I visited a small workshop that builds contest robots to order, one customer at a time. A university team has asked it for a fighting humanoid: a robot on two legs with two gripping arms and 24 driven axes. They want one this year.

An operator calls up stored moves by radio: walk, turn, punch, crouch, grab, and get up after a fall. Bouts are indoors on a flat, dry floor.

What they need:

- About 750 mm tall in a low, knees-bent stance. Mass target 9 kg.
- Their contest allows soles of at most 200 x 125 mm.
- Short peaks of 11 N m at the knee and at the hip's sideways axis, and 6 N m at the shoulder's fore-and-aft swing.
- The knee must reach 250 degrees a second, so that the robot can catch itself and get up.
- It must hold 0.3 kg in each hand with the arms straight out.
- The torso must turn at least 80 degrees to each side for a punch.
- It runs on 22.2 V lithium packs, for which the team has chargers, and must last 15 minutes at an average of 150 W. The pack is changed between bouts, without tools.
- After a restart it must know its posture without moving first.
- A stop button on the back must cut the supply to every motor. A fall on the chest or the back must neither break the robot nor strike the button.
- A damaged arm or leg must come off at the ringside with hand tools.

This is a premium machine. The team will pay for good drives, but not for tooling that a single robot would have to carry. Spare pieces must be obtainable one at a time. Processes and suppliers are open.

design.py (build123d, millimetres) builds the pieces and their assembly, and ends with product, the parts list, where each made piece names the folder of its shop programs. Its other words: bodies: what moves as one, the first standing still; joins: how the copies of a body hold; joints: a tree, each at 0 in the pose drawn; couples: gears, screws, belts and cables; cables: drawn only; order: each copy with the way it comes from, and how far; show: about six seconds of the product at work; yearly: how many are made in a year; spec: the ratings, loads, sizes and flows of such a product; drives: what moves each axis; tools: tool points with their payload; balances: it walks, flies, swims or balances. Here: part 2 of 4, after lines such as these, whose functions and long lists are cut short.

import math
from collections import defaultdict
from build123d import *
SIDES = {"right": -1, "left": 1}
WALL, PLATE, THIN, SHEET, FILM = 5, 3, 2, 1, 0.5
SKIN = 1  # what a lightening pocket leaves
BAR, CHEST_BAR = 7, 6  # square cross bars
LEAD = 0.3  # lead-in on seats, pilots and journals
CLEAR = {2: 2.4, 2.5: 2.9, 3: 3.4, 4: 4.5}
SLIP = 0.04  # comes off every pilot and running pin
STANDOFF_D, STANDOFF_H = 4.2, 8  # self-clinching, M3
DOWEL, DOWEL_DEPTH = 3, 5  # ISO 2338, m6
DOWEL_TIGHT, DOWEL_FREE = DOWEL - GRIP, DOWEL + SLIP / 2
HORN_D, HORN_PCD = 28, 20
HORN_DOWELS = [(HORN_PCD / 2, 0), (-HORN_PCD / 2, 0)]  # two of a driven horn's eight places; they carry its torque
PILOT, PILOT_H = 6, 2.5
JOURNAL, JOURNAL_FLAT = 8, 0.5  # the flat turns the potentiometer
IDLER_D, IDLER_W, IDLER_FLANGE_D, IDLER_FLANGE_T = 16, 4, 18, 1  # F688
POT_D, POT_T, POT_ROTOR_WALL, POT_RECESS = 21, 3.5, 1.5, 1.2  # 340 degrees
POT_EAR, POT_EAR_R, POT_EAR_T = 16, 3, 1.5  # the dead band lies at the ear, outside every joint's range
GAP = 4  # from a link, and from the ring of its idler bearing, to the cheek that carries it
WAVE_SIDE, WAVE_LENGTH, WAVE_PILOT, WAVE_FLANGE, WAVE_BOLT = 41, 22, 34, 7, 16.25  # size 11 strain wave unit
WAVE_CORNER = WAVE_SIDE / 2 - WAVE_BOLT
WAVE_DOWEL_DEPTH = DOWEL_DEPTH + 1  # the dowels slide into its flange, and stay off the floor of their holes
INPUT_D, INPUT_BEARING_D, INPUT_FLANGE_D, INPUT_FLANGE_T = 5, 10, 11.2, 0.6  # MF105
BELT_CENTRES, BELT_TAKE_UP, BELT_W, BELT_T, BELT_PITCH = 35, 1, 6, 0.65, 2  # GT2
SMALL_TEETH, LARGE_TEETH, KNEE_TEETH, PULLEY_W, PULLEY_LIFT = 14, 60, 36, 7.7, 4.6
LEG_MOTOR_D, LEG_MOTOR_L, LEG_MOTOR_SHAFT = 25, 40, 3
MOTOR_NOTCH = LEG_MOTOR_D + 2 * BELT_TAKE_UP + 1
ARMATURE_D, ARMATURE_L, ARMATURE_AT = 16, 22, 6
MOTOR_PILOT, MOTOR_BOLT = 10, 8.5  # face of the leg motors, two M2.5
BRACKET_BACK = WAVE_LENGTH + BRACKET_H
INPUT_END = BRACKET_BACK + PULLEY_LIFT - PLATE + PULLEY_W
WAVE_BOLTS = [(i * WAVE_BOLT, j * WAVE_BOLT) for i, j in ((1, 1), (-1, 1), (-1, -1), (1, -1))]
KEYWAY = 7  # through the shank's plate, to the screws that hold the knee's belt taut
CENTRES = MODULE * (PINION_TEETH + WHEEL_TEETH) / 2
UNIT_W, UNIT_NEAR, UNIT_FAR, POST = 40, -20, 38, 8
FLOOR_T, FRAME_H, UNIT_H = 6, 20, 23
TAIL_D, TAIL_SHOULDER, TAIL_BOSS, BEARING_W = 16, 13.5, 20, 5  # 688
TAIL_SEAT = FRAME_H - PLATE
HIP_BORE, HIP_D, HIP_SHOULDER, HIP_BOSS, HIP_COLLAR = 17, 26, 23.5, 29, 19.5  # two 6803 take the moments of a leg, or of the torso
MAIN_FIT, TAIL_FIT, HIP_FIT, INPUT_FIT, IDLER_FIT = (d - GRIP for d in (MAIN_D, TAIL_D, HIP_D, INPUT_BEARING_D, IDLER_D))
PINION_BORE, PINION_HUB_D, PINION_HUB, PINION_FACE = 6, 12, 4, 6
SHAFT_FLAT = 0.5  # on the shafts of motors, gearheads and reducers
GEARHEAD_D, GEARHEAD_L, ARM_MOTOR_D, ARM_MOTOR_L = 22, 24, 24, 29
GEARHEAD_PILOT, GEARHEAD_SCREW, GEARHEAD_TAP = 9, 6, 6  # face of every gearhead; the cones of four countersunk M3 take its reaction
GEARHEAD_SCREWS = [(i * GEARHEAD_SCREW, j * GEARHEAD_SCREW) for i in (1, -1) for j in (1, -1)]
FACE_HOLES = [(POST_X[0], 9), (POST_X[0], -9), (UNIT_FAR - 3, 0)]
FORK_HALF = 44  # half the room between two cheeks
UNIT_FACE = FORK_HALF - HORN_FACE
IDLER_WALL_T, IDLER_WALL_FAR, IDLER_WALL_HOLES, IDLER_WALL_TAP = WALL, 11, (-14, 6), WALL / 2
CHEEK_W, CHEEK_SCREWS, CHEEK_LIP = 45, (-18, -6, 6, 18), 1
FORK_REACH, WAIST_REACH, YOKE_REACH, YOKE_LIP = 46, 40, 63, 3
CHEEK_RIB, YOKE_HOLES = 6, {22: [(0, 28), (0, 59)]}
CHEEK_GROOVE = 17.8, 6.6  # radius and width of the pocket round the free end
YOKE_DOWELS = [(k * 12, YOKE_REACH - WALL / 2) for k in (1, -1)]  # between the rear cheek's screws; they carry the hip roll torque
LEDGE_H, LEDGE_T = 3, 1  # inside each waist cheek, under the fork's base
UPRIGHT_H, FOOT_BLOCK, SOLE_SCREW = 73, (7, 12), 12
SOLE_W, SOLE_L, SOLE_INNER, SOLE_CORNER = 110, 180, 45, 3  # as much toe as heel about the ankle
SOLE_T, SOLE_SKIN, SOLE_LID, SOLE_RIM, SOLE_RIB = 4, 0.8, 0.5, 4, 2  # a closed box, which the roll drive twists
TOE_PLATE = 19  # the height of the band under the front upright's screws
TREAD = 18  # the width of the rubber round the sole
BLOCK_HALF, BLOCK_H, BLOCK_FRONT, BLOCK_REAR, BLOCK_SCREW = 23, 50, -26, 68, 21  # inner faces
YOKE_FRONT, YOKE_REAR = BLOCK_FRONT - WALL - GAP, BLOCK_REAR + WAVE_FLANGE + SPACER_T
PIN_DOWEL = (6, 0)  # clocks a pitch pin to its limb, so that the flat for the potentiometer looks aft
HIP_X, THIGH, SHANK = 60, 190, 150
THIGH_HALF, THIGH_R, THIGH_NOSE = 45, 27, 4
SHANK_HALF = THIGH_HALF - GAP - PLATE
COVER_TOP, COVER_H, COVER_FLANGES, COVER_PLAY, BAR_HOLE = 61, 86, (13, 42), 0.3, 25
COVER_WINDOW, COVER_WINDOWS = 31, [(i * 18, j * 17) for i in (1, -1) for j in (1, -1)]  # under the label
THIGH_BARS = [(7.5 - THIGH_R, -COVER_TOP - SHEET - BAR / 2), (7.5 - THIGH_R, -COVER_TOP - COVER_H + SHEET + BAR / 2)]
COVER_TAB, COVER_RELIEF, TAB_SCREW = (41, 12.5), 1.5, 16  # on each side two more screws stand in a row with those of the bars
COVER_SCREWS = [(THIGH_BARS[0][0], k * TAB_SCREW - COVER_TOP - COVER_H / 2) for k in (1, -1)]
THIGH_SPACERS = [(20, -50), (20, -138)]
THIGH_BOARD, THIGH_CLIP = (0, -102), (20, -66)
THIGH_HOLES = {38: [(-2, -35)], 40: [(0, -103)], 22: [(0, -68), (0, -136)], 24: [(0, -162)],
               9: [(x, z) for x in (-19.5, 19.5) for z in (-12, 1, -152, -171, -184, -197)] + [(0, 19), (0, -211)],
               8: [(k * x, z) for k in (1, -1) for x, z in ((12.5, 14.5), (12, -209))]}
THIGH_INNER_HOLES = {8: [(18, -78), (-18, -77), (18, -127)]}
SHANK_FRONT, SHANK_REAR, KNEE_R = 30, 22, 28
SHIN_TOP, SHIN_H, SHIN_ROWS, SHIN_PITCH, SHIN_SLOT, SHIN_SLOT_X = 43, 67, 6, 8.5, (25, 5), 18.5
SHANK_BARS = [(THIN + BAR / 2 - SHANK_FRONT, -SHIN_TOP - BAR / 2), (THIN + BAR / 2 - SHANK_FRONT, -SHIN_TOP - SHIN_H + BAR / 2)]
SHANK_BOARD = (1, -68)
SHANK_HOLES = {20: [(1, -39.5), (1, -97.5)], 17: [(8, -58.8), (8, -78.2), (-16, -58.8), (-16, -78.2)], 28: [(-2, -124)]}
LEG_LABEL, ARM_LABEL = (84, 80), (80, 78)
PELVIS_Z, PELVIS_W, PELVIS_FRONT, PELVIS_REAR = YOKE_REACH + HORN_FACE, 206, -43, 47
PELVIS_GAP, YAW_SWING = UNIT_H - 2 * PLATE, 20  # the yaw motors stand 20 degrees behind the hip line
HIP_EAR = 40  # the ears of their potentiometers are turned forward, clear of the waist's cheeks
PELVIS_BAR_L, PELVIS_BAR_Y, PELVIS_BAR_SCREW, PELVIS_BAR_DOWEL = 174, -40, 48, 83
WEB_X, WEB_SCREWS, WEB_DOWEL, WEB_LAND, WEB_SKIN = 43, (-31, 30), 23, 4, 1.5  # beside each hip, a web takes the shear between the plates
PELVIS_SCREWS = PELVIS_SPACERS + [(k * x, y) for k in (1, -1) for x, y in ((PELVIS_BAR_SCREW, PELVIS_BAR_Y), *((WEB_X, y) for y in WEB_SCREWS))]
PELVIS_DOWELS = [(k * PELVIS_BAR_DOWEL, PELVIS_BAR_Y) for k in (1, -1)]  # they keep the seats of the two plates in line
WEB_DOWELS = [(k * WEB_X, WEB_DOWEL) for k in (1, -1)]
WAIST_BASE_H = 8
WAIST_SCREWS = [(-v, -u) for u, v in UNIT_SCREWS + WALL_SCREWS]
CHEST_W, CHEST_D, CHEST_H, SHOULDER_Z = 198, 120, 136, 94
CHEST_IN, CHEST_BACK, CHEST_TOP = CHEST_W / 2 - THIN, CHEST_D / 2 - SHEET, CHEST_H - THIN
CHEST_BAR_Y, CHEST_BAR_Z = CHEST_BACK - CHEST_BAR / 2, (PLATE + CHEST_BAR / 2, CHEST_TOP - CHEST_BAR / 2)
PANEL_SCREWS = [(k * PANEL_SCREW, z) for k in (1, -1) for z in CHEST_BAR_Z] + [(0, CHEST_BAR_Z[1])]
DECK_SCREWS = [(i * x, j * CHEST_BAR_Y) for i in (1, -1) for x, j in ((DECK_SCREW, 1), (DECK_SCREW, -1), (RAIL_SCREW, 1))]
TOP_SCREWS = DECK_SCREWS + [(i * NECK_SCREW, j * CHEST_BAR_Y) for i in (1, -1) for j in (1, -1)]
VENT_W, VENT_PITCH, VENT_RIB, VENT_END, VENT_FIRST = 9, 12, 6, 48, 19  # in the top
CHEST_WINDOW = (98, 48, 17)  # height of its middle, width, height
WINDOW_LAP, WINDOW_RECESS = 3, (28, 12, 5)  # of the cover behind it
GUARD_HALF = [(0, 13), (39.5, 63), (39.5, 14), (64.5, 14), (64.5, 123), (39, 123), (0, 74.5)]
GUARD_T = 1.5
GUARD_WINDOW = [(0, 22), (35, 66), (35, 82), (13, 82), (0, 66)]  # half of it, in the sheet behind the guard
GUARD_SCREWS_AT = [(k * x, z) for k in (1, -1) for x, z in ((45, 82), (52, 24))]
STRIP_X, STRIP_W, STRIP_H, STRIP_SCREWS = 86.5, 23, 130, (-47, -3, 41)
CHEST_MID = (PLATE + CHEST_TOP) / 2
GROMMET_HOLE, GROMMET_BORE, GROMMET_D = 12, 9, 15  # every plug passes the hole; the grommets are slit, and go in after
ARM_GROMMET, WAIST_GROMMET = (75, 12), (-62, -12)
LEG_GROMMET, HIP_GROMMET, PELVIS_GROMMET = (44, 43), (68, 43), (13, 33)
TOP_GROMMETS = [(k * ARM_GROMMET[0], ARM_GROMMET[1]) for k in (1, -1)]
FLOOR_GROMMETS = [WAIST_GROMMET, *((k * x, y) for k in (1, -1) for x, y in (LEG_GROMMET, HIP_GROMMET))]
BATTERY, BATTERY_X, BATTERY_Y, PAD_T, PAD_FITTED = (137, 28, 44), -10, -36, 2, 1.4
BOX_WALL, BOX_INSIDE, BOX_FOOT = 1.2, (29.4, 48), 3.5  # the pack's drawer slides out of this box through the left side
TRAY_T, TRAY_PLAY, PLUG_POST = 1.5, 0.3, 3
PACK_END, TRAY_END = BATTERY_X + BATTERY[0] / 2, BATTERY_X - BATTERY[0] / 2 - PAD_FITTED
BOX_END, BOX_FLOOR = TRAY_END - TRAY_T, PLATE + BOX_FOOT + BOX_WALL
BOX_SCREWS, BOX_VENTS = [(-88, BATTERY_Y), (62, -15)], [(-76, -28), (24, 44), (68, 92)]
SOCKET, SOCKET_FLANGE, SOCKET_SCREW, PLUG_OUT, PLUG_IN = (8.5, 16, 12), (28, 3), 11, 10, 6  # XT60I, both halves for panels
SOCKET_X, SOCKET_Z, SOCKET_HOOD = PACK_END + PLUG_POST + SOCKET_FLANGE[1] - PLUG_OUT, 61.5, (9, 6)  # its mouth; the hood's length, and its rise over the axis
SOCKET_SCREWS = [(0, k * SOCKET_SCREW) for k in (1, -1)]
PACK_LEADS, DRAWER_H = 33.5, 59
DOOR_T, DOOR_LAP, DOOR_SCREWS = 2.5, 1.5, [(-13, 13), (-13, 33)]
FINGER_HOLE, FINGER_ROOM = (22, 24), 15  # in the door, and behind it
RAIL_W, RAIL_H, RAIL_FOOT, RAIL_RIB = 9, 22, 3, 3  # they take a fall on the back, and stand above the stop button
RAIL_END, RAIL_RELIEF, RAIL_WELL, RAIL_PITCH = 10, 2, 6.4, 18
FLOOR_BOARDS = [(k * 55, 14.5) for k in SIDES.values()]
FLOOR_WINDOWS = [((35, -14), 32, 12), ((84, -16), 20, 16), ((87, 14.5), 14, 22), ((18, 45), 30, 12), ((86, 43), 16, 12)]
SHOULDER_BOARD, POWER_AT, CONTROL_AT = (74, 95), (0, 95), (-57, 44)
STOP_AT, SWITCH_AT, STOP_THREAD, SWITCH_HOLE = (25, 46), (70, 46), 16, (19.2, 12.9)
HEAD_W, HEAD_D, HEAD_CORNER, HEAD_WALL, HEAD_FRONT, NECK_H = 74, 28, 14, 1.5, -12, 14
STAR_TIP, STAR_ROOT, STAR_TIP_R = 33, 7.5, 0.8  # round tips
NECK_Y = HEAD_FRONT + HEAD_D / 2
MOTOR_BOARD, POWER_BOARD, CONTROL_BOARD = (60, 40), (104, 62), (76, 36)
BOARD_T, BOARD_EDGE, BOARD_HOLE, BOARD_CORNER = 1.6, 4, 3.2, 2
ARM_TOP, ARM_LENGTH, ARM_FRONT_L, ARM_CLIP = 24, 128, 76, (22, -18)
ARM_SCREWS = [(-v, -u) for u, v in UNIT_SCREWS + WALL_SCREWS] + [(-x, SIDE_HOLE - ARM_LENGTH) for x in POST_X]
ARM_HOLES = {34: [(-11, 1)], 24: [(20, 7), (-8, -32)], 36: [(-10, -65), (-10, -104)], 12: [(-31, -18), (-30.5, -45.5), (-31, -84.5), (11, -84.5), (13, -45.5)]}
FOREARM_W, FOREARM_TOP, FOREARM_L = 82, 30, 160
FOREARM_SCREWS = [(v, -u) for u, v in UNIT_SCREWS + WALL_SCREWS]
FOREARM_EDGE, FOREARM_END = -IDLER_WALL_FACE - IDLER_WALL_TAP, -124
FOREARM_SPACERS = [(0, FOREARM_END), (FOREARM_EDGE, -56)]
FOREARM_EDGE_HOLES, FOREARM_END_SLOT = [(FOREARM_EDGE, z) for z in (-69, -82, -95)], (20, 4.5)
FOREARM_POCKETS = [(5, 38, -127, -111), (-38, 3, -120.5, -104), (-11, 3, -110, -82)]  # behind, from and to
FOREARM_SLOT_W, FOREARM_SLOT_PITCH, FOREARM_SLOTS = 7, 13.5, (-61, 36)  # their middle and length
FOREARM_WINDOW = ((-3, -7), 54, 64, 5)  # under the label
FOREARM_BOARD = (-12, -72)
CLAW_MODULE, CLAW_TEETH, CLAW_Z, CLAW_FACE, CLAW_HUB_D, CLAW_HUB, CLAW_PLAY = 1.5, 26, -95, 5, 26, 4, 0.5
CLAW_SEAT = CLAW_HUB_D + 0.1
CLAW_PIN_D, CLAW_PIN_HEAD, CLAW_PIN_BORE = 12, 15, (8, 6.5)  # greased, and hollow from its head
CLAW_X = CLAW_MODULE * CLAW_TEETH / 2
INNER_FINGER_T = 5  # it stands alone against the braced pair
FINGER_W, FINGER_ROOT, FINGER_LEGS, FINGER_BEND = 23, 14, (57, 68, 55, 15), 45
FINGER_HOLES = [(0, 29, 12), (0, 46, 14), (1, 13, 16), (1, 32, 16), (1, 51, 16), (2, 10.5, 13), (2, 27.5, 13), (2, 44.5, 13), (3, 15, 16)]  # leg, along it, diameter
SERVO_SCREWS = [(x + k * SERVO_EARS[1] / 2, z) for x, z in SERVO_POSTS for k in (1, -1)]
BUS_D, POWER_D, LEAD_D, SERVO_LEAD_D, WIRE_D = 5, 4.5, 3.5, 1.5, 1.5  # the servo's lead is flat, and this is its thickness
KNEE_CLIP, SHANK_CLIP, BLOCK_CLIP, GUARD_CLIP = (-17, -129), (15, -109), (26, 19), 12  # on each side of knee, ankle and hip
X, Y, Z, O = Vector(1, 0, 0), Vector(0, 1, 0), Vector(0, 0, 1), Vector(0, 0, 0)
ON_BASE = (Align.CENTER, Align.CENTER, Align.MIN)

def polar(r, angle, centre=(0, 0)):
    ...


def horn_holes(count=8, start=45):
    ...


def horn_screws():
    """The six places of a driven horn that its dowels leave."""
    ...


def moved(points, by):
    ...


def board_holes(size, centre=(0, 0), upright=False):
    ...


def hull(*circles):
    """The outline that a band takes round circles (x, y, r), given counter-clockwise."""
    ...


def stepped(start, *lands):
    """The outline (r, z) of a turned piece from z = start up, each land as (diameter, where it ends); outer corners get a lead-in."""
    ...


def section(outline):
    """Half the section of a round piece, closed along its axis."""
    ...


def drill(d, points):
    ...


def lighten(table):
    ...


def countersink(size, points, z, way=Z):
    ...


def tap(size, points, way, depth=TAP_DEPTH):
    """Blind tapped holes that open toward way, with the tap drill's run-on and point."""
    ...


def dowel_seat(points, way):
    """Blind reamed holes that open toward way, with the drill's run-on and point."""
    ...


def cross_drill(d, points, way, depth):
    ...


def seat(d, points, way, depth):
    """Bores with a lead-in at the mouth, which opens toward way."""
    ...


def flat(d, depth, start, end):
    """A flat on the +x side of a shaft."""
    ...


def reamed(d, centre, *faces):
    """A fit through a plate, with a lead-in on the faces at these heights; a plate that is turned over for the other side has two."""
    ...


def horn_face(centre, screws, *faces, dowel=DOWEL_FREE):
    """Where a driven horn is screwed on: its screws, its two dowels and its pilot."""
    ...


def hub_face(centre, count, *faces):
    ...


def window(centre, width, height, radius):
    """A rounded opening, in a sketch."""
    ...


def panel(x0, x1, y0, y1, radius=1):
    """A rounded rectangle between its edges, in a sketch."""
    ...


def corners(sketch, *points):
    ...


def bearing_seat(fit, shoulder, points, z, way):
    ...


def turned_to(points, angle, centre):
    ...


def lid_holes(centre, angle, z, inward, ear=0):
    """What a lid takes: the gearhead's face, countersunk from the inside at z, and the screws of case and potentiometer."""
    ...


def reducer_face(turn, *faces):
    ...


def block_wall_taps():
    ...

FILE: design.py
def make_block_front_wall():
    """Between its corners it is sunk to a plate's thickness, so that its bearing lies where the hub's collar ends."""
    with BuildPart() as wall:
        Box(2 * BLOCK_HALF, BLOCK_H, WALL, align=ON_BASE)
        with BuildSketch(Plane.XY.offset(PLATE)):
            RectangleRounded(43, 35, 3)
            RectangleRounded(20, 47, 3)
        extrude(amount=WALL, mode=Mode.SUBTRACT)
        seat(IDLER_FIT, [(0, 0, PLATE)], Z, PLATE)
        with BuildSketch(Plane.XY.offset(SKIN)):
            panel(-10, 10, 11.5, 23.5, 3)
            for k in (1, -1):
                panel(k * 16.5 - 5, k * 16.5 + 5, -17.5, 17.5, 3)
                panel(k * 6.5 - 3.5, k * 6.5 + 3.5, -23.5, -11.5, 3)
        extrude(amount=WALL, mode=Mode.SUBTRACT)
        drill(2, [(0, -POT_EAR)])
        block_wall_taps()
    return wall.part


def make_block_rear_wall():
    with BuildPart() as wall:
        Box(2 * BLOCK_HALF, BLOCK_H, WALL, align=ON_BASE)
        drill(MOTOR_NOTCH, [(0, BELT_CENTRES)])  # the roll motor lies in this notch
        reducer_face(0, 0)
        block_wall_taps()
    return wall.part


# ================================================================ forks, yokes and feet
def cheek(screws_at, length, rib=0, driven=True):
    """Its inner face, which is pocketed, lies on z = 0; those of the legs keep a rib down the middle."""
    with BuildPart() as plate:
        extrude(hull((0, 0, CHEEK_W / 2), (CHEEK_W / 2 - 1, length - 1, 1), (1 - CHEEK_W / 2, length - 1, 1)), PLATE, dir=Z)
        with BuildSketch():
            edge = CHEEK_W / 2 - 4
            for span in ((-edge, -rib / 2), (rib / 2, edge)) if rib else ((-edge, edge),):
                panel(*span, HORN_D / 2 + 1, screws_at - 6, 4)
            SlotArc(Edge.make_circle(CHEEK_GROOVE[0], start_angle=180, end_angle=360), CHEEK_GROOVE[1])
        extrude(amount=PLATE - SKIN, mode=Mode.SUBTRACT)
        if driven:
            horn_face((0, 0), horn_screws(), 0)
        else:
            hub_face((0, 0), 8, 0)
        drill(CLEAR[3], [(x, screws_at) for x in CHEEK_SCREWS])
    return plate.part


def make_fork_cheek():
    return cheek(FORK_REACH - WALL / 2, FORK_REACH + CHEEK_LIP)


def make_waist_cheek():
    """The fork's base drops onto a ledge, whose ends take the pitch torque with the screws."""
    with BuildPart() as plate:
        add(cheek(WAIST_REACH - WALL / 2, WAIST_REACH + CHEEK_LIP))
        with Locations((0, WAIST_REACH - WALL)):
            Box(CHEEK_W, LEDGE_H, LEDGE_T, align=(Align.CENTER, Align.MAX, Align.MAX))
    return plate.part


def make_yoke_cheek(driven=False):
    return cheek(YOKE_REACH - WALL / 2, YOKE_REACH + YOKE_LIP, CHEEK_RIB, driven)


def make_yoke_rear_cheek():
    with BuildPart() as plate:
        add(make_yoke_cheek(driven=True))
        drill(DOWEL_FREE, YOKE_DOWELS)
    return plate.part


def make_foot_upright(driven=False):
    return cheek(UPRIGHT_H - FOOT_BLOCK[1] / 2, UPRIGHT_H, CHEEK_RIB, driven)


def make_heel_upright():
    return make_foot_upright(driven=True)


def fork_base(start, end, windows):
    with BuildPart() as base:
        with BuildSketch():
            with Locations((0, (start + end) / 2)):
                Rectangle(CHEEK_W, end - start)
            for y0, y1 in windows:
                window((0, (y0 + y1) / 2), CHEEK_W - 10, y1 - y0, 4)
        extrude(amount=WALL)
        horn_face((0, 0), horn_holes(4), WALL)
        for y, way in ((start, -Y), (end, Y)):
            tap(3, [(x, y, WALL / 2) for x in CHEEK_SCREWS], way, 6)
    return base.part


def make_fork_base():
    return fork_base(-FORK_HALF, FORK_HALF, [(-34, -13), (13, 34)])


def make_yoke_top():
    """Its rear half is twisted by the roll drive, and has round holes in place of windows."""
    with BuildPart() as top:
        add(fork_base(YOKE_FRONT, YOKE_REAR, [(-25, -14)]))
        lighten(YOKE_HOLES)
        dowel_seat([(x, YOKE_REAR, WALL / 2) for x, _ in YOKE_DOWELS], Y)
    return top.part


def make_foot_block():
    with BuildPart() as block:
        Box(CHEEK_W, *FOOT_BLOCK, align=ON_BASE)
        cross_drill(3, [(x, FOOT_BLOCK[0] / 2, FOOT_BLOCK[1] / 2) for x in CHEEK_SCREWS], Y, FOOT_BLOCK[0])
        tap(3, [(x, 0, 0) for x in (-SOLE_SCREW, SOLE_SCREW)], -Z)
    return block.part


def make_toe_plate():
    """Spreads the load of the front upright's four screws."""
    with BuildPart() as plate:
        with BuildSketch():
            panel(-CHEEK_W / 2, CHEEK_W / 2, FOOT_BLOCK[1] / 2 - TOE_PLATE, FOOT_BLOCK[1] / 2, 0.5)
        extrude(amount=SHEET)
        drill(CLEAR[3], [(x, 0) for x in CHEEK_SCREWS])
    return plate.part


FOOT_BLOCKS = (YOKE_FRONT + FOOT_BLOCK[0] / 2, YOKE_REAR - FOOT_BLOCK[0] / 2)
SOLE_SCREWS = [(i * SOLE_SCREW, j * y) for i in (1, -1) for j in (1, -1) for y in FOOT_BLOCKS]  # for either foot
SOLE_RIBS = (-SOLE_SCREW, SOLE_SCREW, 37), sorted({y for _, y in SOLE_SCREWS})  # along and across; the screws pass where they meet


def bays(start, ribs, end):
    """From and to of each pocket between the sole's rim and its ribs."""
    return list(zip([start + SOLE_RIM, *(at + SOLE_RIB / 2 for at in ribs)], [*(at - SOLE_RIB / 2 for at in ribs), end - SOLE_RIM]))


def sole_outline():
    with BuildSketch() as outline:
        panel(-SOLE_INNER, SOLE_W - SOLE_INNER, -SOLE_L / 2, SOLE_L / 2, SOLE_CORNER)
    return outline.sketch


def make_sole():
    """Flat below, for the tread, and pocketed from above."""
    columns = bays(-SOLE_INNER, SOLE_RIBS[0], SOLE_W - SOLE_INNER)
    toe, *rows, heel = bays(-SOLE_L / 2, SOLE_RIBS[1], SOLE_L / 2)
    with BuildPart() as sole:
        extrude(sole_outline(), SOLE_T)
        with BuildSketch(Plane.XY.offset(SOLE_SKIN)):
            for column in columns:
                for row in rows:
                    panel(*column, *row, 5.5)
            for x0, x1 in ((columns[0][0], -SOLE_SCREW - 5), (5 - SOLE_SCREW, SOLE_SCREW - 5), (SOLE_SCREW + 5, columns[-1][1])):
                for row in (toe, heel):
                    panel(x0, x1, *row, 2.6)
        extrude(amount=SOLE_T, mode=Mode.SUBTRACT)
        countersink(3, SOLE_SCREWS, 0, -Z)
    return sole.part


def make_sole_lid():
    """Closes the sole: bonded with epoxy to the bare rim and ribs, and clamped under the foot blocks."""
    with BuildPart() as lid:
        extrude(sole_outline(), SOLE_LID)
        drill(CLEAR[3], SOLE_SCREWS)
    return lid.part


def make_sole_pad():
    """A frame, which leaves the sole's screws free."""
    with BuildPart() as pad:
        with BuildSketch():
            add(sole_outline())
            window((SOLE_W / 2 - SOLE_INNER, 0), SOLE_W - 2 * TREAD, SOLE_L - 2 * TREAD, 6)
        extrude(amount=SHEET)
        drill(7, [(x, y) for x, y in SOLE_SCREWS if abs(y) > SOLE_L / 2 - TREAD])
    return pad.part


# ================================================================ thigh and shank; x is aft, y is up the link
def thigh_plate():
    with BuildPart() as plate:
        extrude(hull((0, 0, THIGH_R), (0, -THIGH - THIGH_NOSE, THIGH_R)), PLATE, dir=Z)
        lighten(THIGH_HOLES)
        drill(CLEAR[3], THIGH_BARS + THIGH_SPACERS + COVER_SCREWS)
        drill(3, [THIGH_CLIP])
    return plate.part


def make_thigh_outer_plate():
    with BuildPart() as plate:
        add(thigh_plate())
        horn_face((0, 0), horn_holes(4), 0, PLATE)
        horn_face((0, -THIGH), horn_holes(4), 0, PLATE, dowel=DOWEL_TIGHT)  # it lies right on the knee's flange, and holds those dowels itself
        drill(STANDOFF_D, board_holes(MOTOR_BOARD, THIGH_BOARD, True))
    return plate.part


def make_thigh_inner_plate():
    with BuildPart() as plate:
        add(thigh_plate())
        reamed(PILOT, (0, 0), 0, PLATE)
        drill(DOWEL_FREE, [PIN_DOWEL])
        hub_face((0, -THIGH), 4, 0, PLATE)
        drill(3, [KNEE_CLIP])
        lighten(THIGH_INNER_HOLES)
    return plate.part


def shank_plate():
    r, x = (SHANK_FRONT + SHANK_REAR) / 2, (SHANK_REAR - SHANK_FRONT) / 2
    with BuildPart() as plate:
        with BuildSketch() as outline:
            add(hull((0, 0, KNEE_R), (x, -SHIN_TOP + 12, r)))
            add(hull((x, -12, r), (x, -SHIN_TOP - SHIN_H, r), (0, -SHANK, SHANK_REAR - 0.5)))
        extrude(amount=PLATE)
        lighten(SHANK_HOLES)
        drill(CLEAR[3], SHANK_BARS)
        drill(STANDOFF_D, board_holes(MOTOR_BOARD, SHANK_BOARD, True))
    return plate.part


def make_shank_outer_plate():
    with BuildPart() as plate:
        add(shank_plate())
        reducer_face(45, 0, PLATE)
        drill(3, [SHANK_CLIP])
        horn_face((0, -SHANK), horn_holes(4), 0, PLATE)
        drill(6, [polar(16.5, a, (0, -SHANK)) for a in range(180, 361, 30)])
        (x, z), (edge_x, edge_z) = turned_to([(BELT_CENTRES, -MOTOR_BOLT), (BELT_CENTRES, MOTOR_BOLT)], -45, (0, 0))
        with BuildSketch():  # the fourth screw lies behind the plate's rear edge
            with Locations((x + KEYWAY / 2, z), (-edge_x - KEYWAY / 2, edge_z)):
                SlotCenterToCenter(KEYWAY, KEYWAY)
            with Locations((-x, z)):
                Circle(KEYWAY / 2)
        extrude(amount=PLATE, mode=Mode.SUBTRACT)
    return plate.part


def make_shank_inner_plate():
    with BuildPart() as plate:
        add(shank_plate())
        reamed(IDLER_FIT, (0, 0), 0, PLATE)
        drill(10, [polar(19, a) for a in range(30, 390, 60) if a != 90])
        drill(2, [(0, POT_EAR)])
        drill(8, [polar(14.5, a, (0, -SHANK)) for a in range(180, 361, 45)])
        reamed(PILOT, (0, -SHANK), 0, PLATE)
        drill(DOWEL_FREE, moved([PIN_DOWEL], (0, -SHANK)))
    return plate.part


def cross_bar(length, side, across, upright=()):
    """A square bar along x with M3 in its ends, and tapped through along y and z."""
    with BuildPart() as bar:
        Box(length, side, side)
        for k in (1, -1):
            tap(3, [(k * length / 2, 0, 0)], k * X)
        cross_drill(3, [(x, side / 2, 0) for x in across], Y, side)
        if upright:
            drill(3, [(x, 0) for x in upright])
    return bar.part


def make_thigh_bar():
    return cross_bar(2 * THIGH_HALF, BAR, (-BAR_HOLE, BAR_HOLE))


def make_shank_bar():
    return cross_bar(2 * SHANK_HALF, BAR, (-BAR_HOLE, BAR_HOLE))


def make_chest_bar():
    return cross_bar(2 * CHEST_IN, CHEST_BAR, sorted({x for x, _ in PANEL_SCREWS}), sorted({x for x, _ in TOP_SCREWS}))


COVER_W, COVER_HOLE = 2 * (THIGH_HALF - COVER_PLAY), THIGH_BARS[0][0] + THIGH_R
SHIN_SCREWS = [(i * BAR_HOLE, j * (SHIN_H - BAR) / 2) for i in (1, -1) for j in (1, -1)]


def make_thigh_cover():
    """Its face lies on z = 0; the bottom, the deep top, at +y, and a tab on each side are folded back."""
    tab, depth = COVER_TAB
    with BuildPart() as cover:
        with BuildSketch(Plane.YZ):
            panel(-COVER_H / 2, COVER_H / 2, 0, COVER_H, 2 * SHEET)
            window((0, COVER_H / 2), COVER_H - 2 * SHEET, COVER_H - 2 * SHEET, SHEET)
            for k, flange in zip((-1, 1), COVER_FLANGES):
                with Locations((k * COVER_H / 2, flange)):
                    Rectangle(COVER_H, COVER_H, align=(Align.CENTER, Align.MIN), mode=Mode.SUBTRACT)
        extrude(amount=COVER_W / 2, both=True)
        with Locations((THIGH_HALF, 0, 0), (-THIGH_HALF, 0, 0)):
            Box(2 * (2 * SHEET + COVER_RELIEF / 2), tab + 2 * COVER_RELIEF, SHEET, align=ON_BASE, mode=Mode.SUBTRACT)
        with BuildSketch(Plane.XZ):
            panel(-THIGH_HALF, THIGH_HALF, 0, 2 * depth, 2 * SHEET)
            window((0, depth), 2 * (THIGH_HALF - SHEET), 2 * (depth - SHEET), SHEET)
            with Locations((0, depth)):
                Rectangle(2 * COVER_H, depth, align=(Align.CENTER, Align.MIN), mode=Mode.SUBTRACT)
        extrude(amount=tab / 2, both=True)
        cross_drill(STANDOFF_D, [(THIGH_HALF, k * TAB_SCREW, COVER_HOLE) for k in (1, -1)], X, 2 * THIGH_HALF)
        cross_drill(COVER_WINDOW, [(*p, 0) for p in COVER_WINDOWS], -Z, SHEET)
        cross_drill(CLEAR[3], [(k * BAR_HOLE, COVER_H / 2, COVER_HOLE) for k in (1, -1)], Y, COVER_H)
    return cover.part


def make_shin_plate():
    with BuildPart() as plate:
        with BuildSketch():
            RectangleRounded(2 * (SHANK_HALF - COVER_PLAY), SHIN_H, 1)
            with GridLocations(2 * SHIN_SLOT_X, SHIN_PITCH, 2, SHIN_ROWS):
                SlotOverall(*SHIN_SLOT, mode=Mode.SUBTRACT)
        extrude(amount=THIN)
        drill(CLEAR[3], SHIN_SCREWS)
    return plate.part


def label(size):
    with BuildPart() as film:
        with BuildSketch():
            RectangleRounded(*size, 1)
        extrude(amount=FILM)
    return film.part


def make_leg_label():
    return label(LEG_LABEL)


def make_arm_label():
    return label(ARM_LABEL)


# ================================================================ pelvis and waist
HIPS, HIP_SWINGS = [(HIP_X, 0), (-HIP_X, 0)], (YAW_SWING, 180 - YAW_SWING)
HIP_PINIONS = [polar(CENTRES, angle, hip) for hip, angle in zip(HIPS, HIP_SWINGS)]
PELVIS_GROMMETS = [(k * PELVIS_GROMMET[0], PELVIS_GROMMET[1]) for k in (1, -1)]


def pelvis_outline(*middle):
    with BuildSketch() as outline:
        panel(-PELVIS_W / 2, PELVIS_W / 2, PELVIS_FRONT, PELVIS_REAR, 4)
        for opening in middle:
            window(*opening, 7)
        for k in (1, -1):
            window((k * 69.5, 32.5), 41, 21, 6)
            window((k * 70, -25.5), 40, 17, 6)
            window((k * 91, -9.5), 16, 11, 5)
    return outline.sketch

def make_pelvis_floor():
    with BuildPart() as plate:
        extrude(pelvis_outline(((0, -9), 76, 52), ((0, 32), 72, 22)), PLATE)
        for hip, pinion in zip(HIPS, HIP_PINIONS):
            extrude(hull((*hip, HIP_BOSS / 2), (*pinion, TAIL_BOSS / 2)), FLOOR_T, dir=Z)
        bearing_seat(HIP_FIT, HIP_SHOULDER, HIPS, FLOOR_T, Z)
        bearing_seat(TAIL_FIT, TAIL_SHOULDER, HIP_PINIONS, FLOOR_T, Z)
        drill(CLEAR[3], PELVIS_SCREWS)
        drill(DOWEL_FREE, PELVIS_DOWELS + WEB_DOWELS)
    return plate.part


def make_pelvis_top():
    with BuildPart() as plate:
        extrude(pelvis_outline(((2, -9), 56, 52), *(((k * 30, 34), 15, 18) for k in (1, -1))), PLATE)
        with Locations(*((*p, TAIL_SEAT - FRAME_H) for p in HIPS)):
            Cylinder(HIP_BOSS / 2, FRAME_H - TAIL_SEAT, align=ON_BASE)
        bearing_seat(HIP_FIT, HIP_SHOULDER, HIPS, TAIL_SEAT - FRAME_H, -Z)
        for hip, angle, ear in zip(HIPS, HIP_SWINGS, (HIP_EAR, -HIP_EAR)):
            lid_holes(hip, angle, 0, -Z, ear)
        drill(CLEAR[3], PELVIS_SCREWS + WAIST_SCREWS)
        drill(DOWEL_FREE, PELVIS_DOWELS + WEB_DOWELS)
        drill(GROMMET_HOLE, PELVIS_GROMMETS)
    return plate.part


def make_pelvis_bar():
    with BuildPart() as bar:
        Box(PELVIS_BAR_L, WALL, PELVIS_GAP, align=ON_BASE)
        with BuildSketch(Plane.XZ.offset(WALL / 2 - SKIN)):  # pocketed from behind
            for x0, x1 in ((4 - PELVIS_BAR_DOWEL, -PELVIS_BAR_SCREW - 4), (4 - PELVIS_BAR_SCREW, PELVIS_BAR_SCREW - 4), (PELVIS_BAR_SCREW + 4, PELVIS_BAR_DOWEL - 4)):
                panel(x0, x1, 2, PELVIS_GAP - 2, 3.5)
        extrude(amount=-WALL, mode=Mode.SUBTRACT)
        drill(3, [(k * PELVIS_BAR_SCREW, 0) for k in (1, -1)])
        drill(DOWEL_TIGHT, [(x, 0) for x, _ in PELVIS_DOWELS])
    return bar.part


def make_pelvis_web():
    """x runs aft. Between its lands it is thinned on +y, where the hip's wheel turns."""
    front, rear = WEB_SCREWS
    with BuildPart() as web:
        with Locations(((front + rear) / 2, 0)):
            Box(rear - front + 2 * WEB_LAND, WALL, PELVIS_GAP)
        with Locations(((front + WEB_DOWEL) / 2, WEB_SKIN)):
            Box(WEB_DOWEL - front - 2 * WEB_LAND, WALL, PELVIS_GAP, mode=Mode.SUBTRACT)
        drill(3, [(x, 0) for x in WEB_SCREWS])
        drill(DOWEL_TIGHT, [(WEB_DOWEL, 0)])
    return web.part


def make_waist_base():
    half = FORK_HALF - GAP
    with BuildPart() as base:
        with BuildSketch():
            panel(-half, half, -UNIT_FAR - 1, 1 - UNIT_NEAR, 2)
            window((3, -9), 56, 50, 5)
        extrude(amount=WAIST_BASE_H)
        with BuildSketch(Plane.XY.offset(PLATE)):  # leaves a pad under each end of the gear frame, and one under the idler wall
            panel(-27, 33, -2 * half, 2 * half)
            panel(-2 * half, 0, POST - UNIT_FAR + 2, -UNIT_NEAR - POST - 2)
            panel(0, 2 * half, -2 * half, -IDLER_WALL_FAR)
        extrude(amount=WAIST_BASE_H, mode=Mode.SUBTRACT)
        drill(CLEAR[3], WAIST_SCREWS)
    return base.part


# ================================================================ chest and head
SHOULDER_SCREWS = [(y, SHOULDER_Z - x) for x, y in FACE_HOLES]
CHEST_BAR_ENDS = [(k * CHEST_BAR_Y, z) for k in (1, -1) for z in CHEST_BAR_Z]
STRIP_SCREWS_AT = [(k * STRIP_X, CHEST_MID + z) for k in (1, -1) for z in STRIP_SCREWS]
BACK_MOUNTS = {**{f"{side} shoulder": ("Motor board", MOTOR_BOARD, (k * SHOULDER_BOARD[0], SHOULDER_BOARD[1]), k * 90) for side, k in SIDES.items()},
               "power": ("Power board", POWER_BOARD, POWER_AT, 0), "controller": ("Controller board", CONTROL_BOARD, CONTROL_AT, 180)}  # piece, size, middle, turn
HATCH = (BATTERY_Y, BOX_FLOOR + DRAWER_H / 2), BOX_INSIDE[0] + 2 * TRAY_PLAY, DRAWER_H + 2 * TRAY_PLAY  # in the side: its middle, width and height


def make_chest_side():
    with BuildPart() as side:
        with BuildSketch():
            panel(-CHEST_BACK, CHEST_BACK, PLATE, CHEST_TOP)
            window(*HATCH, 0.5)  # on the right it only lightens
        extrude(amount=THIN)
        drill(HORN_D + 1, [(0, SHOULDER_Z)])
        drill(CLEAR[3], SHOULDER_SCREWS + CHEST_BAR_ENDS)
        drill(STANDOFF_D, DOOR_SCREWS)
        lighten({33: [(38, z) for z in (32, 68, 104)], 31: [(-38, 108)], 22: [(6, 17), (6, 42)], 20: [(-38, 79.5)]})
    return side.part


def make_chest_floor():
    with BuildPart() as floor:
        with BuildSketch():
            RectangleRounded(CHEST_W, CHEST_D, 1)
            for x, y in FLOOR_BOARDS:
                window((x, y - 0.5), 42, 36, 6)
            for k in (1, -1):
                for (x, y), *size in FLOOR_WINDOWS:
                    window((k * x, y), *size, 4)
            for x in (-48, 0, 48):
                window((x, BATTERY_Y - 2), 44, 26, 6)
        extrude(amount=PLATE)
        drill(HORN_D + 1, [(0, 0)])
        drill(CLEAR[3], [(y, x) for x, y in FACE_HOLES] + DECK_SCREWS)
        drill(3, BOX_SCREWS)
        drill(GROMMET_HOLE, FLOOR_GROMMETS)
        drill(STANDOFF_D, [p for at in FLOOR_BOARDS for p in board_holes(MOTOR_BOARD, at)])
    return floor.part


def make_chest_top():
    with BuildPart() as top:
        with BuildSketch():
            RectangleRounded(CHEST_W, CHEST_D, 1)
            for x in (k * (VENT_FIRST + n * VENT_PITCH) for k in (1, -1) for n in range(7)):
                clear_of_grommet = abs(abs(x) - ARM_GROMMET[0]) > GROMMET_D / 2 + VENT_W / 2
                for y0, y1 in ((-VENT_END, -VENT_RIB / 2), (VENT_RIB / 2 if clear_of_grommet else ARM_GROMMET[1] + GROMMET_HOLE, VENT_END)):
                    with Locations((x, (y0 + y1) / 2)):
                        SlotOverall(y1 - y0, VENT_W, rotation=90, mode=Mode.SUBTRACT)
        extrude(amount=THIN)
        drill(CLEAR[3], TOP_SCREWS + moved(horn_holes(4), (0, NECK_Y)))
        drill(GROMMET_HOLE, TOP_GROMMETS)
    return top.part


def make_chest_front():
    with BuildPart() as front:
        with BuildSketch():
            panel(-CHEST_W / 2, CHEST_W / 2, PLATE, CHEST_TOP)
            window((0, CHEST_WINDOW[0]), *CHEST_WINDOW[1:], 2)
            Polygon(*GUARD_WINDOW, *((-x, z) for x, z in GUARD_WINDOW[-2:0:-1]), align=None, mode=Mode.SUBTRACT)
            for k in (1, -1):  # lightened behind the guards
                for x, z, height in ((52, 53, 46), (52, 103, 30), (STRIP_X, CHEST_MID - 25, 34), (STRIP_X, CHEST_MID + 19, 34)):
                    window((k * x, z), 15, height, 4)
        extrude(amount=SHEET)
        drill(CLEAR[3], PANEL_SCREWS)
        drill(CLEAR[2], GUARD_SCREWS_AT + STRIP_SCREWS_AT)
    return front.part


def make_window_cover():
    """Its face, with a rounded recess, lies on z = THIN."""
    with BuildPart() as cover:
        with BuildSketch():
            RectangleRounded(*(side + 2 * WINDOW_LAP for side in CHEST_WINDOW[1:]), 2)
        extrude(amount=THIN)
        with BuildSketch(Plane.XY.offset(SKIN)):
            RectangleRounded(*WINDOW_RECESS)
        extrude(amount=THIN, mode=Mode.SUBTRACT)
    return cover.part


def make_chest_back():
    with BuildPart() as back:
        with BuildSketch():
            panel(-CHEST_W / 2, CHEST_W / 2, PLATE, CHEST_TOP)
            with Locations(SWITCH_AT):
                Rectangle(*SWITCH_HOLE, mode=Mode.SUBTRACT)
            for _, (length, width), at, turn in BACK_MOUNTS.values():  # vents behind the boards
                with Locations(Pos(*at) * Rot(0, 0, turn)), GridLocations(9, 0, int(length // 9) - 1, 1):
                    SlotOverall(width - 10, 5, rotation=90, mode=Mode.SUBTRACT)
            with Locations((-5, 40)), GridLocations(9, 0, 3, 1):
                SlotOverall(46, 5, rotation=90, mode=Mode.SUBTRACT)
            with Locations((-55, 19), (55, 19)), GridLocations(9, 0, 8, 1):
                SlotOverall(14, 5, rotation=90, mode=Mode.SUBTRACT)
        extrude(amount=SHEET)
        drill(CLEAR[3], PANEL_SCREWS)
        drill(STOP_THREAD + 0.2, [STOP_AT])
        drill(STANDOFF_D, [p for _, size, at, turn in BACK_MOUNTS.values() for p in board_holes(size, at, turn % 180)])
    return back.part


def make_chest_guard():
    """The black plate that takes a fall on the chest."""
    with BuildPart() as guard:
        with BuildSketch() as outline:
            Polygon(*GUARD_HALF, *((-x, z) for x, z in GUARD_HALF[-2:0:-1]), align=None)
            fillet(outline.vertices(), 0.5)
        extrude(amount=GUARD_T)
        drill(CLEAR[2], GUARD_SCREWS_AT)
    return guard.part


def make_side_guard():
    with BuildPart() as strip:
        with BuildSketch():
            RectangleRounded(STRIP_W, STRIP_H, 1)
        extrude(amount=GUARD_T)
        drill(CLEAR[2], [(0, z) for z in STRIP_SCREWS])
    return strip.part


def make_back_rail():
    """x is up the chest. Its two feet, on y = 0, stand on the edges of floor and top; between them it clears the back sheet."""
    with BuildPart() as rail:
        with BuildSketch() as outline:
            Rectangle(CHEST_H, RAIL_H, align=(Align.MIN, Align.MIN))
            fillet(outline.vertices().group_by(Axis.Y)[-1], 1.5)
            window((CHEST_H / 2, 0), CHEST_H - 2 * RAIL_END, 2 * RAIL_RELIEF, 1.5)
            with Locations((CHEST_H / 2, (RAIL_H + RAIL_RELIEF) / 2)), GridLocations(RAIL_PITCH, 0, 6, 1):
                Circle((RAIL_H - RAIL_RELIEF) / 2 - RAIL_RIB, mode=Mode.SUBTRACT)
        extrude(amount=RAIL_W / 2, both=True)
        for d, depth in ((RAIL_WELL, RAIL_H - RAIL_FOOT), (CLEAR[3], RAIL_H)):
            cross_drill(d, [(z, RAIL_H, 0) for z in CHEST_BAR_Z], Y, depth)
    return rail.part


def along_pack(x0, x1, width, z0, z1, mode=Mode.ADD):
    """A block on the battery's middle plane."""
    with Locations((x0, BATTERY_Y, z0)):
        Box(x1 - x0, width, z1 - z0, align=(Align.MIN, Align.CENTER, Align.MIN), mode=mode)


def pack_vents(width):
    """In floor and roof of box and drawer."""
    with BuildSketch(Plane.XY.offset(PLATE)) as vents:
        with Locations((BATTERY_X - 4, BATTERY_Y)), GridLocations(40, 0, 3, 1):
            RectangleRounded(34, width, 5)
    return vents.sketch


def make_battery_box():
    """A sleeve on two feet that guides the drawer and keeps all metal off the pack. Its roof ends in a hood for the socket."""
    (width, height), (hood, rise) = BOX_INSIDE, SOCKET_HOOD
    outside, roof, top = width + 2 * BOX_WALL, BOX_FLOOR + height + BOX_WALL, SOCKET_Z + rise
    with BuildPart() as box:
        with BuildSketch(Plane.XY.offset(PLATE)):
            (x0, y0), (x1, y1) = BOX_SCREWS
            panel(x0 - 5, BOX_END + 8, y0 - 8, y0 + 8, 2)
            panel(x1 - 5, x1 + 5, BATTERY_Y - width / 2, y1 + 5, 2)
        extrude(amount=BOX_FOOT)
        drill(CLEAR[3], BOX_SCREWS)
        along_pack(BOX_END, CHEST_IN, outside, BOX_FLOOR - BOX_WALL, roof)
        along_pack(SOCKET_X - hood, SOCKET_X, outside, roof, top)
        for x0, x1, z0, z1 in ((BOX_END, CHEST_IN, BOX_FLOOR, roof - BOX_WALL), (SOCKET_X, CHEST_IN, BOX_FLOOR, top), (BOX_END, SOCKET_X - BOX_WALL, roof, top)):
            along_pack(x0, x1, width, z0, z1, Mode.SUBTRACT)
        along_pack(SOCKET_X - BOX_WALL, SOCKET_X, SOCKET[1] + 2 * TRAY_PLAY, roof, 2 * SOCKET_Z - roof, Mode.SUBTRACT)
        cross_drill(CLEAR[2.5], [(SOCKET_X, BATTERY_Y + y, SOCKET_Z) for _, y in SOCKET_SCREWS], X, BOX_WALL)
        extrude(pack_vents(width - 10), roof - PLATE, mode=Mode.SUBTRACT)
        with BuildSketch(Plane.XZ.offset(-BATTERY_Y)):
            for vent in BOX_VENTS:
                panel(*vent, BOX_FLOOR + 6, roof - 7, 5)
        extrude(amount=outside / 2, both=True, mode=Mode.SUBTRACT)
    return box.part


def make_battery_door():
    """A drawer, in one piece with its front, that carries the pack and its plug. A finger hooks behind the front, and one pull unplugs the pack and brings it out."""
    ((y, z), hatch_w, hatch_h), face, notch = HATCH, CHEST_IN + THIN, SOCKET[1] + 2 * TRAY_PLAY
    width, tray, top = BOX_INSIDE[0] - 2 * TRAY_PLAY, BOX_FLOOR + TRAY_T, BOX_FLOOR + BOX_INSIDE[1] - TRAY_PLAY
    with BuildPart() as door:
        along_pack(BOX_END, face, width, BOX_FLOOR, top)
        along_pack(TRAY_END, PACK_END, width, tray, top - TRAY_T, Mode.SUBTRACT)  # the pack goes in from the side
        along_pack(PACK_END + PLUG_POST, face - FINGER_ROOM - BOX_WALL, width - 2 * BOX_WALL, tray, top, Mode.SUBTRACT)  # the leads turn here
        along_pack(face - FINGER_ROOM, face, width - 2 * BOX_WALL, tray, top - TRAY_T, Mode.SUBTRACT)
        along_pack(PACK_END, PACK_END + PLUG_POST, width, top, BOX_FLOOR + DRAWER_H)  # plug and leads drop in between two posts
        along_pack(BATTERY_X + 40, PACK_END + PLUG_POST, notch, PACK_LEADS - POWER_D, BOX_FLOOR + DRAWER_H, Mode.SUBTRACT)
        cross_drill(CLEAR[2.5], [(PACK_END, y + side, SOCKET_Z) for _, side in SOCKET_SCREWS], -X, PLUG_POST)
        extrude(pack_vents(notch), top - PLATE, mode=Mode.SUBTRACT)
        with BuildSketch(Plane.YZ.offset(face)):
            panel(y - hatch_w / 2 - DOOR_LAP, DOOR_SCREWS[0][0] + 6, z - hatch_h / 2 - DOOR_LAP, z + hatch_h / 2 + DOOR_LAP, 2)
            window((y, z), *FINGER_HOLE, 8)
        extrude(amount=DOOR_T)
        cross_drill(CLEAR[3], [(face, *p) for p in DOOR_SCREWS], -X, DOOR_T)
    return door.part


def make_battery_end_pad():
    with BuildPart() as pad:
        with BuildSketch():
            RectangleRounded(BATTERY[2] - 2, BATTERY[1], 1)
        extrude(amount=PAD_T)
    return pad.part


def make_head():
    """A cup, open at the back; its face lies on z = 0."""
    half = HEAD_W / 2
    with BuildPart() as head:
        with BuildSketch():
            RectangleRounded(HEAD_W, HEAD_W, HEAD_CORNER)
        extrude(amount=-HEAD_D)
        with BuildSketch(Plane.XY.offset(-HEAD_WALL)):
            panel(HEAD_WALL - half, half - HEAD_WALL, WALL - half, half - HEAD_WALL, HEAD_CORNER - HEAD_WALL)
            with GridLocations(HEAD_W - 2 * HEAD_CORNER, HEAD_W - 2 * HEAD_CORNER, 2, 2):  # leaves a boss for the neck's screws
                Circle(HEAD_CORNER - HEAD_WALL)
        extrude(amount=-HEAD_D, mode=Mode.SUBTRACT)
        with BuildSketch() as star:
            Polygon(*(polar(STAR_ROOT * math.sqrt(2) if k % 2 else STAR_TIP, 45 * k) for k in range(8)), align=None)
            fillet(corners(star, *(polar(STAR_TIP, 90 * k) for k in range(4))), STAR_TIP_R)
        extrude(amount=-HEAD_WALL, mode=Mode.SUBTRACT)
        cross_drill(3, [(x, -half, y - HEAD_D / 2) for x, y in horn_holes(4)], -Y, WALL)
    return head.part


def board(size):
    with BuildPart() as laminate:
        with BuildSketch():
            RectangleRounded(*size, BOARD_CORNER)
        extrude(amount=BOARD_T)
        drill(BOARD_HOLE, board_holes(size))
    return laminate.part


def make_motor_board():
    return board(MOTOR_BOARD)


def make_power_board():
    return board(POWER_BOARD)


def make_controller_board():
    return board(CONTROL_BOARD)


# ================================================================ arms and claws
def make_arm_side():
    front = UNIT_FACE + THIN
    with BuildPart() as side:
        with BuildSketch() as outline:
            Polygon((-front, -ARM_LENGTH), (-UNIT_NEAR, -ARM_LENGTH), (-UNIT_NEAR, -55), (front, -20), (front, ARM_TOP), (-front, ARM_TOP), align=None)
            fillet(outline.vertices(), 2)
        extrude(amount=THIN)
        lighten(ARM_HOLES)
        drill(CLEAR[3], [*ARM_SCREWS, ARM_CLIP])
    return side.part


def make_arm_front():
    with BuildPart() as plate:
        with BuildSketch():
            panel(-ARM_TOP, ARM_FRONT_L - ARM_TOP, COVER_PLAY - UNIT_W / 2, UNIT_W / 2 - COVER_PLAY)
        extrude(amount=THIN)
        drill(HORN_D + 1, [(0, 0)])
        drill(CLEAR[3], FACE_HOLES)
    return plate.part


def forearm_outline(slots):
    with BuildSketch() as outline:
        panel(-FOREARM_W / 2, FOREARM_W / 2, FOREARM_TOP - FOREARM_L, FOREARM_TOP, 2)
        window(*FOREARM_WINDOW)
        if slots:
            with Locations((0, slots[0])), GridLocations(FOREARM_SLOT_PITCH, 0, 5, 1):
                SlotOverall(slots[1], FOREARM_SLOT_W, rotation=90, mode=Mode.SUBTRACT)
    return outline.sketch


def make_left_forearm_front():
    with BuildPart() as plate:
        extrude(forearm_outline(FOREARM_SLOTS), PLATE)
        countersink(3, FOREARM_SCREWS + FOREARM_SPACERS, PLATE)
        reamed(CLAW_SEAT, (CLAW_X, CLAW_Z), 0)  # the drive gear's hub runs here
        reamed(PILOT, (-CLAW_X, CLAW_Z), 0)
        drill(7, [(k * 6 - CLAW_X, CLAW_Z - 18) for k in (1, -1)])
        drill(CLEAR[2], FOREARM_EDGE_HOLES)
        with BuildSketch(), Locations((-CLAW_X, FOREARM_END - 1)):
            SlotOverall(*FOREARM_END_SLOT)
        extrude(amount=PLATE, mode=Mode.SUBTRACT)
        with BuildSketch():
            for pocket in FOREARM_POCKETS:
                panel(*pocket, 3.5)
        extrude(amount=PLATE - SKIN, mode=Mode.SUBTRACT)
    return plate.part


def make_right_forearm_front():
    with BuildPart() as plate:
        add(make_left_forearm_front())
        mirror(about=Plane.YZ, mode=Mode.REPLACE)
    return plate.part


def make_forearm_back():
    with BuildPart() as plate:
        extrude(forearm_outline(None), THIN)
        drill(CLEAR[3], FOREARM_SCREWS + FOREARM_SPACERS + SERVO_SCREWS)
        reamed(IDLER_FIT, (CLAW_X, CLAW_Z), 0, THIN)
        drill(STANDOFF_D, board_holes(MOTOR_BOARD, FOREARM_BOARD, True))
        lighten({44: [FOREARM_BOARD], 22: [(-CLAW_X, -114)], 14: [(CLAW_X - 1, -49), (CLAW_X + 6, -75), (CLAW_X - 6, -120), (CLAW_X + 11, -120)], 10: [(33, -52)]})
    return plate.part


def finger_line():
    """The corners of a finger's middle line, and the heading of each leg: from the pivot along +x, curling left."""
    points, headings = [(0, 0)], [k * FINGER_BEND for k in range(len(FINGER_LEGS))]
    for length, heading in zip(FINGER_LEGS, headings):
        points.append(polar(length, heading, points[-1]))
    return points, headings


def finger(thickness):
    points, headings = finger_line()
    half = FINGER_W / 2
    mitre = half / math.cos(math.radians(FINGER_BEND / 2))
    edge = lambda k: [polar(half, k * 90), *(polar(mitre, h + FINGER_BEND / 2 + k * 90, p) for p, h in zip(points[1:-1], headings)),
                      polar(half, headings[-1] + k * 90, points[-1])]
    with BuildPart() as plate:
        with BuildSketch() as outline:
            Polygon(*edge(-1), *edge(1)[::-1], align=None)
            with Locations(points[-1]):
                Circle(half)
            add(hull((0, 0, FINGER_ROOT), (2 * FINGER_ROOT, 0, half)))
            fillet(corners(outline, *edge(-1)[1:-1], *edge(1)[1:-1]), 3.5)
        extrude(amount=thickness)
        for leg, along, d in FINGER_HOLES:
            drill(d, [polar(along, headings[leg], points[leg])])
        drill(CLEAR[3], points[1:-1])
    return plate.part


def make_outer_finger():
    with BuildPart() as plate:
        add(finger(THIN))
        hub_face((0, 0), 8, 0, THIN)
    return plate.part


def make_inner_finger():
    with BuildPart() as plate:
        add(finger(INNER_FINGER_T))
        reamed(CLAW_PIN_D, (0, 0), 0, INNER_FINGER_T)
        drill(3, horn_holes(4, 0))
    return plate.part


# ================================================================ bought parts
def screw_shank(d, length):
    return [(0.38 * d, -length), (d / 2, 0.12 * d - length)]


def hex_socket(across, top, depth):
    with BuildSketch(Plane.XY.offset(top)) as socket:
        RegularPolygon(across / 2, 6, major_radius=False)
    extrude(socket.sketch, -depth, mode=Mode.SUBTRACT)


def make_button_screw(d, length):
    r, h, key = {2: (2, 1.6, 1.3), 2.5: (2.35, 1.4, 1.5), 3: (2.85, 1.65, 2), 4: (3.8, 2.2, 2.5)}[d]
    with BuildPart() as screw:
        revolve(section([*screw_shank(d, length), (d / 2, 0), (r, 0), (r, 0.2 * h), (0.82 * r, 0.62 * h), (0.48 * r, h)]), Axis.Z)
        hex_socket(key, h, 0.65 * h)
    return screw.part


def make_sunk_screw(d, length):
    with BuildPart() as screw:
        revolve(section([*screw_shank(d, length), (d / 2, -0.62 * d), (1.12 * d, 0)]), Axis.Z)
        hex_socket(d - 1, 0, 0.4 * d)
    return screw.part


def make_cap_screw(d, length):
    with BuildPart() as screw:
        revolve(section([*screw_shank(d, length), (d / 2, 0), (2.75, 0), (2.75, d - LEAD), (2.75 - LEAD, d)]), Axis.Z)
        hex_socket(2.5, d, 1.5)
    return screw.part


def make_set_screw(d, length):
    with BuildPart() as screw:
        revolve(section([*screw_shank(d, length), (d / 2, 0)]), Axis.Z)
        hex_socket(d / 2, 0, 0.4 * d)
    return screw.part


def make_nut(d, across, height):
    with BuildPart() as nut:
        with BuildSketch():
            RegularPolygon(across / 2, 6, major_radius=False)
        extrude(amount=height)
        revolve(section([(across / 2, 0), (0.7 * across, height / 2), (across / 2, height)]), Axis.Z, mode=Mode.INTERSECT)
        drill(d, [(0, 0)])
    return nut.part


def make_ring(bore, d, width, base=0):
    with BuildPart() as ring:
        with Locations((0, 0, base)):
            Cylinder(d / 2, width, align=ON_BASE)
        drill(bore, [(0, 0)])
    return ring.part


def make_dowel(length):
    with BuildPart() as dowel:
        revolve(section(stepped(0, (DOWEL, length))), Axis.Z)
    return dowel.part


def make_thumb_screw():
    with BuildPart() as screw:
        revolve(section([*screw_shank(3, 6), (1.5, 0), *stepped(0, (12, 2.5))]), Axis.Z)
    return screw.part


def make_clinch_nut():
    with BuildPart() as nut:
        revolve(section([(STANDOFF_D / 2, -0.9), (STANDOFF_D / 2, 0), (3.15, 0), (3.15, 1.5)]), Axis.Z)
        drill(3, [(0, 0)])
    return nut.part


def make_input_outer_ring():
    with BuildPart() as ring:
        revolve(section([(INPUT_BEARING_D / 2, INPUT_FLANGE_T - PLATE), (INPUT_BEARING_D / 2, 0), (INPUT_FLANGE_D / 2, 0), (INPUT_FLANGE_D / 2, INPUT_FLANGE_T)]), Axis.Z)
        drill(7.1, [(0, 0)])
    return ring.part


def make_idler_outer_ring():
    with BuildPart() as ring:
        revolve(section([(IDLER_D / 2, IDLER_FLANGE_T - IDLER_W), (IDLER_D / 2, 0), (IDLER_FLANGE_D / 2, 0), (IDLER_FLANGE_D / 2, IDLER_FLANGE_T)]), Axis.Z)
        drill(10.7, [(0, 0)])
    return ring.part


def make_potentiometer(bore):
    with BuildPart() as body:
        Cylinder(POT_D / 2, POT_T, align=ON_BASE)
        extrude(hull((-POT_D / 2, 0, POT_EAR_R), (-POT_EAR, 0, POT_EAR_R)), POT_EAR_T, dir=Z)
        drill(CLEAR[2], [(-POT_EAR, 0)])
        Cylinder(IDLER_FLANGE_D / 2 + 0.2, POT_RECESS - 0.1, align=ON_BASE, mode=Mode.SUBTRACT)
        drill(bore + 2 * POT_ROTOR_WALL + 0.1, [(0, 0)])
    return body.part


def make_potentiometer_rotor(bore):
    with BuildPart() as rotor:
        with BuildSketch(Plane.XY.offset(POT_RECESS)):
            Circle(bore / 2 + POT_ROTOR_WALL)
            Circle(bore / 2 - 0.015, mode=Mode.SUBTRACT)
            with Locations((bore / 2 - JOURNAL_FLAT, 0)):
                Rectangle(1, 4.4, align=(Align.MIN, Align.CENTER))
        extrude(amount=POT_T - POT_RECESS)
    return rotor.part


def make_reducer_housing():
    with BuildPart() as housing:
        with BuildSketch():
            RectangleRounded(WAVE_SIDE, WAVE_SIDE, WAVE_CORNER)
        extrude(amount=-WAVE_LENGTH)
        revolve(section(stepped(-1, (WAVE_PILOT - SLIP, PLATE))), Axis.Z)
        cross_drill(HORN_D + 0.1, [(0, 0, PLATE)], Z, WAVE_LENGTH)
        drill(INPUT_D + 0.1, [(0, 0)])
        drill(CLEAR[3], WAVE_BOLTS)
    return housing.part


def make_flexspline():
    with BuildPart() as cup:
        revolve(section(stepped(PLATE + 0.05 - WAVE_LENGTH, (HORN_D, WAVE_FLANGE), (PILOT - SLIP, WAVE_FLANGE + PILOT_H))), Axis.Z)
        cross_drill(HORN_D - 1, [(0, 0, -5)], Z, WAVE_LENGTH)
        cross_drill(3, [(*p, WAVE_FLANGE) for p in horn_screws()], Z, 9)
        cross_drill(DOWEL_FREE, [(*p, WAVE_FLANGE) for p in HORN_DOWELS], Z, WAVE_DOWEL_DEPTH)
    return cup.part


def make_wave_generator():
    with BuildPart() as plug:
        revolve(section(stepped(-INPUT_END, (INPUT_D - SLIP / 2, PLATE + 0.05 - WAVE_LENGTH), (HORN_D - 1.1, -11))), Axis.Z)
        flat(INPUT_D, SHAFT_FLAT, -INPUT_END, PULLEY_W - INPUT_END)
        flat(INPUT_D, SHAFT_FLAT, 2 * PLATE - BRACKET_BACK - 1, -WAVE_LENGTH - 1)
    return plug.part


def make_leg_motor():
    """Its face lies on z = 0, as a gearmotor's does."""
    with BuildPart() as motor:
        revolve(section(stepped(-LEG_MOTOR_L, (LEG_MOTOR_D, 0), (MOTOR_PILOT - SLIP, 1.5))), Axis.Z)
        cross_drill(2.5, [(0, k * MOTOR_BOLT, 0) for k in (1, -1)], Z, 4)
        drill(LEG_MOTOR_SHAFT + 0.1, [(0, 0)])
        cross_drill(ARMATURE_D + 0.6, [(0, 0, 0.1 - ARMATURE_AT)], Z, ARMATURE_L + 0.2)
    return motor.part


def make_leg_motor_rotor():
    with BuildPart() as rotor:
        add(make_motor_shaft(LEG_MOTOR_SHAFT, LEG_MOTOR_L - 1, 12.5))
        with Locations((0, 0, -ARMATURE_AT - ARMATURE_L)):
            Cylinder(ARMATURE_D / 2, ARMATURE_L, align=ON_BASE)
    return rotor.part

def make_gearmotor(head_d, head_l):
    with BuildPart() as motor:
        revolve(section(stepped(-head_l - ARM_MOTOR_L, (ARM_MOTOR_D, -head_l), (head_d, 0), (GEARHEAD_PILOT - SLIP, 1.5))), Axis.Z)
        cross_drill(3, [(*p, 0) for p in GEARHEAD_SCREWS], Z, GEARHEAD_TAP)
        cross_drill(PINION_BORE + 0.1, [(0, 0, 1.5)], Z, 11.5)
    return motor.part


def make_motor_shaft(d, inside, length):
    with BuildPart() as shaft:
        revolve(section(stepped(-inside, (d - SLIP / 2, length))), Axis.Z)
        flat(d, SHAFT_FLAT, 2, length)
    return shaft.part


def pulley_radius(teeth):
    return teeth * BELT_PITCH / (2 * math.pi) - 0.25


def pulley_teeth(teeth):
    with BuildSketch() as outline:
        Circle(pulley_radius(teeth))
        with PolarLocations(pulley_radius(teeth) - 0.2, teeth):
            Circle(0.55, mode=Mode.SUBTRACT)
    return outline.sketch
